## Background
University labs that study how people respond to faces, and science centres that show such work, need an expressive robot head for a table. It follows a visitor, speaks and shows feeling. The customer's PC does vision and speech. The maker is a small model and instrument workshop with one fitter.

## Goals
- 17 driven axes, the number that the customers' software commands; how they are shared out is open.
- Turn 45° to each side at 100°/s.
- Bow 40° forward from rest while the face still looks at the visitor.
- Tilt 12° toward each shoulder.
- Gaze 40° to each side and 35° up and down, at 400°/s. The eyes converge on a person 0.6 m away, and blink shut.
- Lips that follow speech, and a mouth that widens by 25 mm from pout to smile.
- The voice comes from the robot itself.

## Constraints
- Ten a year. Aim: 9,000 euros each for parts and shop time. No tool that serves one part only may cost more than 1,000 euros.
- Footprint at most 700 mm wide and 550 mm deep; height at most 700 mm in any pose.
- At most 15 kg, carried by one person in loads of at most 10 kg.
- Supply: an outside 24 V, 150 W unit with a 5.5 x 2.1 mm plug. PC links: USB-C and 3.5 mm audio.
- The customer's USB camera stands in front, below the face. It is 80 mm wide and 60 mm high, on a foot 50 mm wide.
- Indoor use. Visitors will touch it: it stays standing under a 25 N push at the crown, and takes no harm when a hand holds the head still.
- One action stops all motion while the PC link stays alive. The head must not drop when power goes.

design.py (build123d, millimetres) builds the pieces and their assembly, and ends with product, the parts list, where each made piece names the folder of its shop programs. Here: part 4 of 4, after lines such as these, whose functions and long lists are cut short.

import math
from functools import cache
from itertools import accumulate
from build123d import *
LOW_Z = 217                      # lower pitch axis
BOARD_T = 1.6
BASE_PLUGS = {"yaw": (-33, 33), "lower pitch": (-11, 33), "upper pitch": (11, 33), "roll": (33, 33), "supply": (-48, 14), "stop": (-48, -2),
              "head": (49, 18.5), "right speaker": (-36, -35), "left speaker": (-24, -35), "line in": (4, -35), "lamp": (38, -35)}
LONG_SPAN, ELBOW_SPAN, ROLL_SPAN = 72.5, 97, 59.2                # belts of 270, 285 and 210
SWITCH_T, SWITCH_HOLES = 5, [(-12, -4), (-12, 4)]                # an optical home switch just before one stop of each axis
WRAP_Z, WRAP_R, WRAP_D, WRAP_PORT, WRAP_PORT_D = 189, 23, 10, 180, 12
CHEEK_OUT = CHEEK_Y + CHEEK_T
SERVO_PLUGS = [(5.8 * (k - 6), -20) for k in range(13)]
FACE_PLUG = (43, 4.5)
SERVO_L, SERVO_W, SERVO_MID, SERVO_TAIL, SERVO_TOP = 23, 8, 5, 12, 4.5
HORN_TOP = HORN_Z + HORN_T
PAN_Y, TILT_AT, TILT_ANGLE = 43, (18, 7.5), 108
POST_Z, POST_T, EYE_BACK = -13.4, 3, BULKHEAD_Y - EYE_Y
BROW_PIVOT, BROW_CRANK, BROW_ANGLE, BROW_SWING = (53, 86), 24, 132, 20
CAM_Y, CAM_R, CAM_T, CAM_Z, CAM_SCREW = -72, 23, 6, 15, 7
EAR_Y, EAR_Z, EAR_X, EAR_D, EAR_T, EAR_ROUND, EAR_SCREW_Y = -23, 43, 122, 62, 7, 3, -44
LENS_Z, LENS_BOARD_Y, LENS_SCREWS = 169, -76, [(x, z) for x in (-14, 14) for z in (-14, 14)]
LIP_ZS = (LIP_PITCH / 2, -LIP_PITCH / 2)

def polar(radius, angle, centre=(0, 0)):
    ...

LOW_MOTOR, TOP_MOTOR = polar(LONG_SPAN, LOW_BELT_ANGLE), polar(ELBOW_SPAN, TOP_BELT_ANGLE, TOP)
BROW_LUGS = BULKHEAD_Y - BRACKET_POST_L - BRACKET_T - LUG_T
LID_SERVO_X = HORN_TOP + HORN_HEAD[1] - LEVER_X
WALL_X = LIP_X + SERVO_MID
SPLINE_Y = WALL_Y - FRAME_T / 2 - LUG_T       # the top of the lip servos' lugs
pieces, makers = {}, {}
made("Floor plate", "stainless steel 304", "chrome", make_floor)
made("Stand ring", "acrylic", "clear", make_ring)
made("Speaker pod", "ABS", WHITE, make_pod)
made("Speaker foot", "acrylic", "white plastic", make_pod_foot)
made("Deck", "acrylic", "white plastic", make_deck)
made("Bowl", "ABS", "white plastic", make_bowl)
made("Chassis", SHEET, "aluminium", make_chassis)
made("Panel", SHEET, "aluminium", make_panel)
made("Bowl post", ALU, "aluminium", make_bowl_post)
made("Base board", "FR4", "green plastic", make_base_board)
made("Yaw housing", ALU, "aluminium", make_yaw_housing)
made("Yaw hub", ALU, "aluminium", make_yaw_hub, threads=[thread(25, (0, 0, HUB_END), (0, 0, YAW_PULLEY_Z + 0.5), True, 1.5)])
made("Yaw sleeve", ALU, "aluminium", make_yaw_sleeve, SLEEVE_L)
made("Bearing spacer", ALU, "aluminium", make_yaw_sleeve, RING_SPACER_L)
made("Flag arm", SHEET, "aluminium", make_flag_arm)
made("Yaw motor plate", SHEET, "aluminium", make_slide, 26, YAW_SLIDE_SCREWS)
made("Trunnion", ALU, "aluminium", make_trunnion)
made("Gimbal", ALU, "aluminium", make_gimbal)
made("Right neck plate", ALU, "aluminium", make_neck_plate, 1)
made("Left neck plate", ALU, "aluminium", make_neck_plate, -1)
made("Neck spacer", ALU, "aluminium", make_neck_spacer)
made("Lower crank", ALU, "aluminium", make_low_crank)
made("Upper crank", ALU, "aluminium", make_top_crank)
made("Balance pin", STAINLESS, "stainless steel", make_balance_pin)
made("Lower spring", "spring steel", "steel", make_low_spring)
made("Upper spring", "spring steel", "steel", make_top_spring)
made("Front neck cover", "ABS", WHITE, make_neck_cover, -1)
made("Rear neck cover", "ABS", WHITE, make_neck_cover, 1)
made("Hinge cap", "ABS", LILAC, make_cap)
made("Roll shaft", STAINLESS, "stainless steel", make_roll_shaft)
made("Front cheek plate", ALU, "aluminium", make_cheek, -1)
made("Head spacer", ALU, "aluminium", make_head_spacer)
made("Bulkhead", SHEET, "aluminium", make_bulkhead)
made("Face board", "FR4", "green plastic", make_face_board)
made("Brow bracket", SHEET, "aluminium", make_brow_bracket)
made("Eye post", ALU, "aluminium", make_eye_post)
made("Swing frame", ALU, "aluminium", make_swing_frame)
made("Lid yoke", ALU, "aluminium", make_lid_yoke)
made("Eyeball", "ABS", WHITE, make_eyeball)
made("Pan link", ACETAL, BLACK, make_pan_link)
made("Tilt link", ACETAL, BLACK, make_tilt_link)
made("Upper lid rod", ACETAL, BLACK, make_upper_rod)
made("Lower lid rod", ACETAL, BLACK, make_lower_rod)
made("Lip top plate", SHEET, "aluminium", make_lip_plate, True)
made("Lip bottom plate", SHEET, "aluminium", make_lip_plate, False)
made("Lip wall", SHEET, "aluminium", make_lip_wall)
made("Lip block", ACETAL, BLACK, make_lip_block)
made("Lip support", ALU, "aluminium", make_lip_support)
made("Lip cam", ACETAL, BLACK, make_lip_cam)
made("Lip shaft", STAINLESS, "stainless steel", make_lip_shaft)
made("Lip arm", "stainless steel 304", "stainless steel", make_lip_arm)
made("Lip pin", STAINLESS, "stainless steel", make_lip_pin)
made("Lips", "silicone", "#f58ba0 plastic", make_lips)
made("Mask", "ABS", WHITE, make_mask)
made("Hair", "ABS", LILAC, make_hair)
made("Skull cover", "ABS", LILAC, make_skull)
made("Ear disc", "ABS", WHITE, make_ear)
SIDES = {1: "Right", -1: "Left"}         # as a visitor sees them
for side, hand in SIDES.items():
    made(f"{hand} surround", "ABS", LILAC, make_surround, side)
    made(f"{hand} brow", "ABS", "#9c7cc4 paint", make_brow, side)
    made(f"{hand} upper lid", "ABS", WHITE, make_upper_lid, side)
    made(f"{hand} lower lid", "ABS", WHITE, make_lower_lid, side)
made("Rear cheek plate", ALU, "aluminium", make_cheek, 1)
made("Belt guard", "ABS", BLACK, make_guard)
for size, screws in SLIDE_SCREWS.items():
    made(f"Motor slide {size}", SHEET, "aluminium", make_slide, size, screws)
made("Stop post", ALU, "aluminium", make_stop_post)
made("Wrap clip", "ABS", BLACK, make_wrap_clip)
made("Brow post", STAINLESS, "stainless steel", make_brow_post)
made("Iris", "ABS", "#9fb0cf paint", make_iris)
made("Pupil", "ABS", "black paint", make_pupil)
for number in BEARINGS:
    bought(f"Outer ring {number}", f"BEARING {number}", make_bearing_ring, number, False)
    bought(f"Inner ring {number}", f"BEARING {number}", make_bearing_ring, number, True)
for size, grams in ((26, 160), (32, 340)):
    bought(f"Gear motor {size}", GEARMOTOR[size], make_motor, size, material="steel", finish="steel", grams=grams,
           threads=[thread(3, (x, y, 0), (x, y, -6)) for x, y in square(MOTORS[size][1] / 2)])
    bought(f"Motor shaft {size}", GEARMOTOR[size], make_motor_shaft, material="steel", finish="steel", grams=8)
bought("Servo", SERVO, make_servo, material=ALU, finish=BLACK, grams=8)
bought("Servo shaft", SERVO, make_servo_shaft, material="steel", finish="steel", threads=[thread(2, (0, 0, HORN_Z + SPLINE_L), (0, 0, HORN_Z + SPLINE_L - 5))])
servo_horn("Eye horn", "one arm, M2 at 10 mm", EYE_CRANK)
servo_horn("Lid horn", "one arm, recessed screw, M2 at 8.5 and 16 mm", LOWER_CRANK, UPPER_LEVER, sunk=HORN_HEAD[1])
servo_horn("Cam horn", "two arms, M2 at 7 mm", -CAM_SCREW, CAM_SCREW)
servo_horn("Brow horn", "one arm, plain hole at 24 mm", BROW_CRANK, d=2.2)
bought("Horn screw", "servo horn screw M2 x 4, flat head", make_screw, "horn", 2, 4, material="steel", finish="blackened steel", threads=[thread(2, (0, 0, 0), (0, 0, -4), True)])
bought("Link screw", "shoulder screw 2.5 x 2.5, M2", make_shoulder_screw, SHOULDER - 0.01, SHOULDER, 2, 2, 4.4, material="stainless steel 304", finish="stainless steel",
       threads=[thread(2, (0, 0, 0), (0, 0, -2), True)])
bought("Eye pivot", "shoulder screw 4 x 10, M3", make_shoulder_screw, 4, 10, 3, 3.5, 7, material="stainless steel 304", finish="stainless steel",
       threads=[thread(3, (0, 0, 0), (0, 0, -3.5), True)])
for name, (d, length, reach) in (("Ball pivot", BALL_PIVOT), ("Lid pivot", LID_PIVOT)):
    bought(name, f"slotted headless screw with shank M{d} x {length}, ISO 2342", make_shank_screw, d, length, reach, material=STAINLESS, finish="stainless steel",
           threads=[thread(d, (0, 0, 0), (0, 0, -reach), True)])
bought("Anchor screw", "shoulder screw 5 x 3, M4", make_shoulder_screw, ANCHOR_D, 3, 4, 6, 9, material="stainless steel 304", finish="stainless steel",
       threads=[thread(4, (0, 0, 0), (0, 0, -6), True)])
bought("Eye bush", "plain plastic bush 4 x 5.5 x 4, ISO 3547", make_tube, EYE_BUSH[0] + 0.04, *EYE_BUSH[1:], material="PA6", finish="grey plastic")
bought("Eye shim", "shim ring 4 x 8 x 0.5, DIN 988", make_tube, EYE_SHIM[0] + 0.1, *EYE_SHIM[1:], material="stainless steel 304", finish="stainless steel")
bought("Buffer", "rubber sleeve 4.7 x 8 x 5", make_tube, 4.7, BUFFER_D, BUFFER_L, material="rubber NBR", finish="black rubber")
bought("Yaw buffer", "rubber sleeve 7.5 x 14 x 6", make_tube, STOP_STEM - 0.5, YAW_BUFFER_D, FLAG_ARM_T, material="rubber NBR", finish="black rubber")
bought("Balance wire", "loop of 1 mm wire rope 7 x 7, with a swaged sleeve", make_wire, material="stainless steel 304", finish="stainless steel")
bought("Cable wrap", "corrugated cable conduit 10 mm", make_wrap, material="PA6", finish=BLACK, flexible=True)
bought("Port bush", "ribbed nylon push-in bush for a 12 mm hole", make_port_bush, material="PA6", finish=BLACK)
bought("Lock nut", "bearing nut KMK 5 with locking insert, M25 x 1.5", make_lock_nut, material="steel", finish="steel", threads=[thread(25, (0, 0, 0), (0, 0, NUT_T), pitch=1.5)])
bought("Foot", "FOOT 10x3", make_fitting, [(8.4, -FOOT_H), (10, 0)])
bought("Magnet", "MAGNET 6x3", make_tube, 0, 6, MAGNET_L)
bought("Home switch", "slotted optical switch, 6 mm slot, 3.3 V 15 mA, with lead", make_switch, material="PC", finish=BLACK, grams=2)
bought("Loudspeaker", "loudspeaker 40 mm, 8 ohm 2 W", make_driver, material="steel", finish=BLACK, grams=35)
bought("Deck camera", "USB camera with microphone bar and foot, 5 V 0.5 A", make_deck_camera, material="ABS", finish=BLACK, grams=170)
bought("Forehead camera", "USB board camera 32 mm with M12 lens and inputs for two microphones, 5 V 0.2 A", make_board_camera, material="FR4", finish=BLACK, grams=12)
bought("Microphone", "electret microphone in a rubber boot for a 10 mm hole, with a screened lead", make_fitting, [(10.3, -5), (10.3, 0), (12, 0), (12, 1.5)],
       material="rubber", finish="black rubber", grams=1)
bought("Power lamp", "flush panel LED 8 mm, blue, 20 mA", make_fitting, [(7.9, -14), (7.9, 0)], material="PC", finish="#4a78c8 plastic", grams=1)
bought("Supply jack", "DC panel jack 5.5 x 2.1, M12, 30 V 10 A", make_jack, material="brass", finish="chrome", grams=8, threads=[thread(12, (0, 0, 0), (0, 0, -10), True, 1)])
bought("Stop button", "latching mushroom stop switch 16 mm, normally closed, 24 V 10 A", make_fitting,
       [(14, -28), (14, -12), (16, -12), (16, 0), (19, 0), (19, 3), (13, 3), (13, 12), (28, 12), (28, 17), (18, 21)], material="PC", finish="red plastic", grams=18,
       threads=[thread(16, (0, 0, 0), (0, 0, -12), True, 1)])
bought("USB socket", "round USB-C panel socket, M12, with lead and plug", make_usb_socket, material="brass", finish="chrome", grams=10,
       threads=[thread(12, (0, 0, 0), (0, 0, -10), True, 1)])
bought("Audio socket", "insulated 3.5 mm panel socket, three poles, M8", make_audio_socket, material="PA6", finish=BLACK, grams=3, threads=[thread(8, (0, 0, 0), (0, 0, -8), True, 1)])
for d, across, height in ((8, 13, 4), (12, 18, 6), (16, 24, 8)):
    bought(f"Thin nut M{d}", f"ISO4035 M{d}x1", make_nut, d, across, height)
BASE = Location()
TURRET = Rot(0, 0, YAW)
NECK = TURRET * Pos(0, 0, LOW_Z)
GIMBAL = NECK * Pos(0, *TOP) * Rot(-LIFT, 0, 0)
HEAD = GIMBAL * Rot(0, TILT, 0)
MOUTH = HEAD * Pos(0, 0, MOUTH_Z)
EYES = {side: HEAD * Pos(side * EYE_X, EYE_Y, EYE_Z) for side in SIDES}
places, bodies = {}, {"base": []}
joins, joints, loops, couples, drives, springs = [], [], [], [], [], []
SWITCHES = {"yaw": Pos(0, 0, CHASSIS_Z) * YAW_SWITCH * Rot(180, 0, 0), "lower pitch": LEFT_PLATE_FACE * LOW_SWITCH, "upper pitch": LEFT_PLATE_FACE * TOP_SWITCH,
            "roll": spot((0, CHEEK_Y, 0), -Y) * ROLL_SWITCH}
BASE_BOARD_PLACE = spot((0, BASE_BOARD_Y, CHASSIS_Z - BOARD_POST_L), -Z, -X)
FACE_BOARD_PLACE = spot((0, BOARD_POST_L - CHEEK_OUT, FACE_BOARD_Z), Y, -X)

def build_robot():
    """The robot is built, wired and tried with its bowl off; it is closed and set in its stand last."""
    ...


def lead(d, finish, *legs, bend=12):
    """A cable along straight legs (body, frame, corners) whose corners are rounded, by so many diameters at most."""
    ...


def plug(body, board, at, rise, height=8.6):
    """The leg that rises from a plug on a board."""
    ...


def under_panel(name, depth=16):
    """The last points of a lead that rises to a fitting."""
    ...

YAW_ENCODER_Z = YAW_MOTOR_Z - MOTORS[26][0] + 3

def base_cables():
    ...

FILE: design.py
def neck_cables():
    """Five cables rise side by side through the hub; three go on past the gimbal. These hang in a bow above the neck's middle spacer,
    and pass the front ends of the head's lower spacers, out of the neck covers' way."""
    def hub(angle, start, z, top=LOW_Z + 32):
        at = polar(4.6, angle)
        return [*start, ("base", TURRET, [(*at, z)]), ("turret", TURRET, [(*at, top)])]

    board = lambda name, rise: [plug("base", BASE_BOARD_PLACE, BASE_PLUGS[name], rise)]
    climb = lambda x, bow: [(x, 40, 46), (x, 73, 54), (x + bow, 70, 98), (x, 80, 128)]
    past = lambda x: ("gimbal", GIMBAL, [(x, -23, -12)])
    encoder = lambda x, at, size, angle: [(x, *polar(size / 2 + reach, angle, at)) for reach in (14, -3)]
    socket = [("base", BASE, [*under_panel("camera")[::-1], (-26, 132, 84), (-26, 30, 62)])]
    loop = [(*polar(WRAP_R / math.cos(math.radians(15)), angle), WRAP_Z) for angle in range(165, 406, 30)]
    return [lead(3.5, "black rubber", *hub(306, board("lower pitch", 58), 68), ("neck", NECK, [(-20, 24, 42), *encoder(-31, LOW_MOTOR, 32, 135)])),
            lead(3.5, "black rubber", *hub(234, board("upper pitch", 52), 74, LOW_Z + 38), ("neck", NECK, [(-15, 40, 48), *encoder(-15, TOP_MOTOR, 26, 240)])),
            lead(3.5, "black rubber", *hub(18, board("roll", 72), 56), ("neck", NECK, climb(22, -38)), past(18),
                 ("head", HEAD, [(21, -25, 18), (32, -23, ROLL_SPAN), (10, -23, ROLL_SPAN)])),
            lead(4.5, "grey rubber", *hub(162, board("head", 62), 66, LOW_Z + 34), ("neck", NECK, climb(-8, -38)), past(-18),
                 ("head", HEAD, [(-22, -28, 20), (-28, -22, 46), (-43, 4, 84)]), reversed_leg(plug("head", HEAD * FACE_BOARD_PLACE, FACE_PLUG, 30))),
            lead(3, "black rubber", *socket, ("base", TURRET, [(0, 4.6, 66)]),
                 ("turret", TURRET, [(0, 4.6, WRAP_PORT), (0, 38, WRAP_PORT), (-20, 38, WRAP_Z - 2), (-19, 16, WRAP_Z), *loop[1:], (17, 40, WRAP_Z + 6)]),
                 ("neck", NECK, [(26, 38, 20), *climb(28, -30)]), past(24),
                 ("head", HEAD, [(25, -29, 20), (32, -27, 38), (36, -10, 44), (32, 18, 80), (10, 14, 160), (0, -30, LENS_Z), (0, LENS_BOARD_Y + BOARD_T, LENS_Z)]), bend=3.3)]


def switch_cables():
    """Each home switch's lead joins the cable of its motor at the encoder; the yaw's keeps outside the flag arm's sweep."""
    run = lambda name, body, frame, rise, *points: lead(2, "grey rubber", plug(body, frame * SWITCHES[name], (-8, 0), rise, SWITCH_T), (body, frame, points))
    encoder = lambda x, at, size, angle: [(x, *polar(size / 2 + reach, angle, at)) for reach in (8, -3)]
    return [run("yaw", "base", BASE, 10, (-24, -44, 118), (-40, -34, 84), (-40, LONG_SPAN, YAW_ENCODER_Z), (-10, LONG_SPAN, YAW_ENCODER_Z)),
            run("lower pitch", "neck", NECK, 12, (-30, 24, 48), *encoder(-31, LOW_MOTOR, 32, 160)),
            run("upper pitch", "neck", NECK, 9, (-32, 78, 128), *encoder(-15, TOP_MOTOR, 26, 110)),
            run("roll", "head", HEAD, 12, (19, 4, 26), (11, -23, 30), (6, -23, 51))]


def reversed_leg(leg):
    return (*leg[:2], leg[2][::-1])

def face_cables():
    """The servo leads pass the bulkhead's windows and rise to the face board; the microphones' go to the forehead camera.
    Each tilt servo swings with its frame, so its lead has a loop."""
    out, back = [], -CHEEK_OUT + 4

    def servo(slot, side, x, z, *legs):
        at = SERVO_PLUGS[6 - side * slot]
        out.append(lead(1.5, "orange rubber", *legs, ("head", HEAD, [(side * x, -24 + 2 * slot, z), (side * (x / 2 + 2.9 * slot), -16 + 2 * slot, max(z, 86))]),
                        reversed_leg(plug("head", HEAD * FACE_BOARD_PLACE, at, 14 + slot, 7.6))))

    for side, hand in SIDES.items():
        name, eye = hand.lower(), EYES[side]
        x, z = BROW_PIVOT
        tail = BROW_LUGS + SERVO_TAIL
        servo(6, side, 62, 91, ("head", HEAD, [(side * (x + 3), tail, z), (side * (x + 3), tail + 12, z), (side * 62, -54, 91)]))
        servo(5, side, 42, 57, ("head", eye, [(side * (LID_SERVO_X + SERVO_TAIL), 47, 0), (-side * 8, 47, 0), (-side * 8, 50, 17)]))
        servo(4, side, 48, 64, (f"{name} swing frame", eye, [(-10, TILT_AT[0] - SERVO_MID + SERVO_L / 2, TILT_AT[1]), (-10, 36, TILT_AT[1])]), ("head", eye, [(-4, 42, 38), (16, 46, 34), (0, 54, 25)]))
        servo(3, side, 54, 56, ("head", eye, [(7, PAN_Y + SERVO_W / 2, -22), (7, EYE_BACK - 8, -22)]), ("head", HEAD, [(side * 56, back, 17), (side * 56, back + 3, 40)]))
        for slot, z, lip in zip((2, 1), LIP_ZS, (0, 4)):         # out at the frame's open side
            end, y = WALL_X + SERVO_L / 2, SPLINE_Y + SERVO_TAIL - 3
            servo(slot, side, 42 + lip, 40, (f"{name} lip frame", MOUTH, [(side * end, y, z), (side * (end + 8 + lip), y, z), (side * (end + 6 + lip), back + lip / 2, z)]),
                  ("head", HEAD, [(side * (46 + lip), back + lip / 2, -25), (side * (42 + lip), back + lip / 2, 15)]))
        out.append(lead(1.5, "grey rubber", ("head", HEAD, [(side * (EAR_X - 6.6), EAR_Y, EAR_Z), (side * 102, EAR_Y, EAR_Z), (side * 96, -30, 100), (side * 60, -34, 160),
                                                            (side * 8, -34, LENS_Z + 8), (side * 8, LENS_BOARD_Y + BOARD_T, LENS_Z + 8)])))
    servo(0, 1, 35, 40, ("head", MOUTH, [(0, CAM_Y + 13, CAM_Z - HORN_TOP - SERVO_TAIL), (0, CAM_Y + 13, -17), (0, back, -16), (20, back, 8), (35, back, 60)]))
    return out


def copies(piece):
    maker, sizes = makers[piece]
    shape = maker(*sizes)
    return [place * shape for place in places[piece]]


if __name__ == "__main__":
    order, followers = build_robot()
    assembly = Compound(children=[
        *copies("Floor plate"),  # Floor plate
        *copies("Stand ring"),  # Stand ring
        *copies("Speaker pod"),  # Speaker pod
        *copies("Speaker foot"),  # Speaker foot
        *copies("Deck"),  # Deck
        *copies("Bowl"),  # Bowl
        *copies("Chassis"),  # Chassis
        *copies("Panel"),  # Panel
        *copies("Bowl post"),  # Bowl post
        *copies("Base board"),  # Base board
        *copies("Yaw housing"),  # Yaw housing
        *copies("Yaw hub"),  # Yaw hub
        *copies("Yaw sleeve"),  # Yaw sleeve
        *copies("Bearing spacer"),  # Bearing spacer
        *copies("Flag arm"),  # Flag arm
        *copies("Yaw motor plate"),  # Yaw motor plate
        *copies("Trunnion"),  # Trunnion
        *copies("Gimbal"),  # Gimbal
        *copies("Right neck plate"),  # Right neck plate
        *copies("Left neck plate"),  # Left neck plate
        *copies("Neck spacer"),  # Neck spacer
        *copies("Lower crank"),  # Lower crank
        *copies("Upper crank"),  # Upper crank
        *copies("Balance pin"),  # Balance pin
        *copies("Lower spring"),  # Lower spring
        *copies("Upper spring"),  # Upper spring
        *copies("Front neck cover"),  # Front neck cover
        *copies("Rear neck cover"),  # Rear neck cover
        *copies("Hinge cap"),  # Hinge cap
        *copies("Roll shaft"),  # Roll shaft
        *copies("Front cheek plate"),  # Front cheek plate
        *copies("Head spacer"),  # Head spacer
        *copies("Bulkhead"),  # Bulkhead
        *copies("Face board"),  # Face board
        *copies("Brow bracket"),  # Brow bracket
        *copies("Eye post"),  # Eye post
        *copies("Swing frame"),  # Swing frame
        *copies("Lid yoke"),  # Lid yoke
        *copies("Eyeball"),  # Eyeball
        *copies("Pan link"),  # Pan link
        *copies("Tilt link"),  # Tilt link
        *copies("Upper lid rod"),  # Upper lid rod
        *copies("Lower lid rod"),  # Lower lid rod
        *copies("Lip top plate"),  # Lip top plate
        *copies("Lip bottom plate"),  # Lip bottom plate
        *copies("Lip wall"),  # Lip wall
        *copies("Lip block"),  # Lip block
        *copies("Lip support"),  # Lip support
        *copies("Lip cam"),  # Lip cam
        *copies("Lip shaft"),  # Lip shaft
        *copies("Lip arm"),  # Lip arm
        *copies("Lip pin"),  # Lip pin
        *copies("Lips"),  # Lips
        *copies("Mask"),  # Mask
        *copies("Hair"),  # Hair
        *copies("Skull cover"),  # Skull cover
        *copies("Ear disc"),  # Ear disc
        *copies("Right surround"),  # Right surround
        *copies("Right brow"),  # Right brow
        *copies("Right upper lid"),  # Right upper lid
        *copies("Right lower lid"),  # Right lower lid
        *copies("Left surround"),  # Left surround
        *copies("Left brow"),  # Left brow
        *copies("Left upper lid"),  # Left upper lid
        *copies("Left lower lid"),  # Left lower lid
        *copies("Rear cheek plate"),  # Rear cheek plate
        *copies("Belt guard"),  # Belt guard
        *copies("Motor slide 26"),  # Motor slide 26
        *copies("Motor slide 32"),  # Motor slide 32
        *copies("Stop post"),  # Stop post
        *copies("Wrap clip"),  # Wrap clip
        *copies("Brow post"),  # Brow post
        *copies("Iris"),  # Iris
        *copies("Pupil"),  # Pupil
        *copies("Outer ring 6805"),  # Outer ring 6805
        *copies("Inner ring 6805"),  # Inner ring 6805
        *copies("Outer ring 6802"),  # Outer ring 6802
        *copies("Inner ring 6802"),  # Inner ring 6802
        *copies("Outer ring 6800"),  # Outer ring 6800
        *copies("Inner ring 6800"),  # Inner ring 6800
        *copies("Gear motor 26"),  # Gear motor 26
        *copies("Motor shaft 26"),  # Motor shaft 26
        *copies("Gear motor 32"),  # Gear motor 32
        *copies("Motor shaft 32"),  # Motor shaft 32
        *copies("Servo"),  # Servo
        *copies("Servo shaft"),  # Servo shaft
        *copies("Eye horn"),  # Eye horn
        *copies("Lid horn"),  # Lid horn
        *copies("Cam horn"),  # Cam horn
        *copies("Brow horn"),  # Brow horn
        *copies("Horn screw"),  # Horn screw
        *copies("Link screw"),  # Link screw
        *copies("Eye pivot"),  # Eye pivot
        *copies("Ball pivot"),  # Ball pivot
        *copies("Lid pivot"),  # Lid pivot
        *copies("Anchor screw"),  # Anchor screw
        *copies("Eye bush"),  # Eye bush
        *copies("Eye shim"),  # Eye shim
        *copies("Buffer"),  # Buffer
        *copies("Yaw buffer"),  # Yaw buffer
        *copies("Balance wire"),  # Balance wire
        *copies("Cable wrap"),  # Cable wrap
        *copies("Port bush"),  # Port bush
        *copies("Lock nut"),  # Lock nut
        *copies("Foot"),  # Foot
        *copies("Magnet"),  # Magnet
        *copies("Home switch"),  # Home switch
        *copies("Loudspeaker"),  # Loudspeaker
        *copies("Deck camera"),  # Deck camera
        *copies("Forehead camera"),  # Forehead camera
        *copies("Microphone"),  # Microphone
        *copies("Power lamp"),  # Power lamp
        *copies("Supply jack"),  # Supply jack
        *copies("Stop button"),  # Stop button
        *copies("USB socket"),  # USB socket
        *copies("Audio socket"),  # Audio socket
        *copies("Thin nut M8"),  # Thin nut M8
        *copies("Thin nut M12"),  # Thin nut M12
        *copies("Thin nut M16"),  # Thin nut M16
        *copies("Sunk screw M4x14"),  # Sunk screw M4x14
        *copies("Cap screw M4x10"),  # Cap screw M4x10
        *copies("Cap screw M2x8"),  # Cap screw M2x8
        *copies("Dowel 3x10"),  # Dowel 3x10
        *copies("Button screw M3x8"),  # Button screw M3x8
        *copies("Button screw M3x6"),  # Button screw M3x6
        *copies("Key 4x18"),  # Key 4x18
        *copies("Dowel 4x26"),  # Dowel 4x26
        *copies("Pulley 60T bore 25"),  # Pulley 60T bore 25
        *copies("Set screw M4x4"),  # Set screw M4x4
        *copies("Standoff M4x45"),  # Standoff M4x45
        *copies("Sunk screw M3x8"),  # Sunk screw M3x8
        *copies("Pulley 20T bore 6"),  # Pulley 20T bore 6
        *copies("Belt 270"),  # Belt 270
        *copies("Standoff M3x10"),  # Standoff M3x10
        *copies("Cap screw M3x6"),  # Cap screw M3x6
        *copies("Sunk screw M4x16"),  # Sunk screw M4x16
        *copies("Stop pin 5x55"),  # Stop pin 5x55
        *copies("Dowel 4x28"),  # Dowel 4x28
        *copies("Key 5x16"),  # Key 5x16
        *copies("Pulley 60T bore 15"),  # Pulley 60T bore 15
        *copies("Button screw M4x8"),  # Button screw M4x8
        *copies("Key 3x14"),  # Key 3x14
        *copies("Pulley 40T bore 10"),  # Pulley 40T bore 10
        *copies("Belt 285"),  # Belt 285
        *copies("Spring pin 4x26"),  # Spring pin 4x26
        *copies("Standoff M4x14"),  # Standoff M4x14
        *copies("Spring pin 3x22"),  # Spring pin 3x22
        *copies("Standoff M3x20"),  # Standoff M3x20
        *copies("Cap screw M4x40"),  # Cap screw M4x40
        *copies("Dowel 4x10"),  # Dowel 4x10
        *copies("Sunk screw M3x12"),  # Sunk screw M3x12
        *copies("Belt 210"),  # Belt 210
        *copies("Cap screw M3x30"),  # Cap screw M3x30
        *copies("Sunk screw M3x10"),  # Sunk screw M3x10
        *copies("Tapping screw 2.9x13"),  # Tapping screw 2.9x13
        *copies("Cap screw M2x6"),  # Cap screw M2x6
        *copies("Cap screw M2x4"),  # Cap screw M2x4
        *copies("Cap screw M2x25"),  # Cap screw M2x25
        *copies("Dowel 3x8"),  # Dowel 3x8
        *copies("Dowel 3x25"),  # Dowel 3x25
        *copies("Cap screw M3x8"),  # Cap screw M3x8
        *copies("Standoff M3x50"),  # Standoff M3x50
        *copies("Cap screw M2x5"),  # Cap screw M2x5
        *copies("Insert M2x3"),  # Insert M2x3
        *copies("Dowel 2.5x12"),  # Dowel 2.5x12
        *copies("Cap screw M2.5x14"),  # Cap screw M2.5x14
        *copies("Insert M2.5x3"),  # Insert M2.5x3
        *copies("Insert M3x6"),  # Insert M3x6
        *copies("Standoff M3x100"),  # Standoff M3x100
        *copies("Tapping screw 2.2x6.5"),  # Tapping screw 2.2x6.5
        *copies("Cap screw M3x10"),  # Cap screw M3x10
        *copies("Button screw M4x10"),  # Button screw M4x10
        *copies("Tapping screw 2.9x19"),  # Tapping screw 2.9x19
    ])

    # Rails: 24 V 6.3 A from an outside 150 W supply, by the jack, a 7 A fuse and a diode. Behind the stop button it is the motor rail, which feeds all 17 drives;
    #        a suppressor holds it under 30 V while they brake.
    #        5 V 2 A from the base board's converter, ahead of the stop button: controller and amplifier. 3.3 V 0.15 A from the controller: encoders and home switches.
    #        Two rails of 6 V 5 A from the face board's converters, one for each side of the face (7 and 6 servos of 0.6 A); 3.3 V from one of them for the pulse chip.
    # Neck:  each axis has a DRV8871 bridge, limited to 0.64 A (lower pitch 0.94 A), and a seven-core cable for motor, encoder and home switch. No brakes, no fan.
    # Face:  the grey harness brings the motor rail, by a 3 A fuse, and I2C to the PCA9685; each servo has a three-core lead.
    # Other: the stop button has a two-core cable on the outer ways of a three-way plug, and the controller senses it. The PC has a USB socket to the controller, for commands and firmware,
    #        one to the forehead camera, which also reads the two microphones, and a line input.
    #        Each speaker has a channel of the PAM8403 and a socket, the lamp a resistor on 5 V. The deck camera has its own USB cable to the PC.
    # Supply, speakers, microphones and lamp have two-core leads; each is drawn as one cable
    # The cables are tied to the posts and spacers that they pass, with slack at each axis; the ties and the plugs' housings are left out
    cables = base_cables() + neck_cables() + switch_cables() + face_cables()

    both = lambda **moves: {f"{hand} {joint.replace('_', ' ')}": value for joint, value in moves.items() for hand in ("right", "left")}
    lean = {"lower pitch": 28, "upper pitch": -24}
    show = [{"move": both(eye_pan=25, brow=15), "seconds": 0.3},
            {"move": {"yaw": 45, "roll": 10, **both(eye_pan=5)}, "seconds": 0.9},
            {"move": both(eye_pan=-30, eye_tilt=-14), "seconds": 0.3},
            {"move": {"yaw": -25, "roll": -10, "upper pitch": -12, **both(eye_pan=-5, lids=-10)}, "seconds": 1.2},
            {"move": {"yaw": 11, "roll": 0, **lean, **both(eye_pan=0, eye_tilt=10, lids=0)}, "seconds": 1},
            {"move": {**lean, "mouth width": -65, **both(brow=-14, upper_lip=25, lower_lip=-25)}, "seconds": 0.5},
            {"move": {**lean, "upper pitch": -10, "mouth width": 25, **both(lids=37, upper_lip=20, lower_lip=20)}, "seconds": 0.5},
            {"move": {**lean, **both(lids=0, brow=15)}, "seconds": 0.4},
            {"move": {"yaw": 0, "lower pitch": 0, "upper pitch": 0, "mouth width": 0, **both(eye_tilt=0, brow=0, upper_lip=0, lower_lip=0)}, "seconds": 1}]

    product = {
        "name": "MERO expressive robot head",
        "yearly": 10,
        "pieces": pieces,
        "bodies": bodies,
        "joins": joins,
        "joints": joints,
        "loops": loops,
        "couples": couples,
        "followers": followers,
        "drives": drives,
        "springs": springs,
        "cables": cables,
        "order": order,
        "show": show,
        "spec": {"grams": 12500, "volts": 24, "watts": 150},
    }
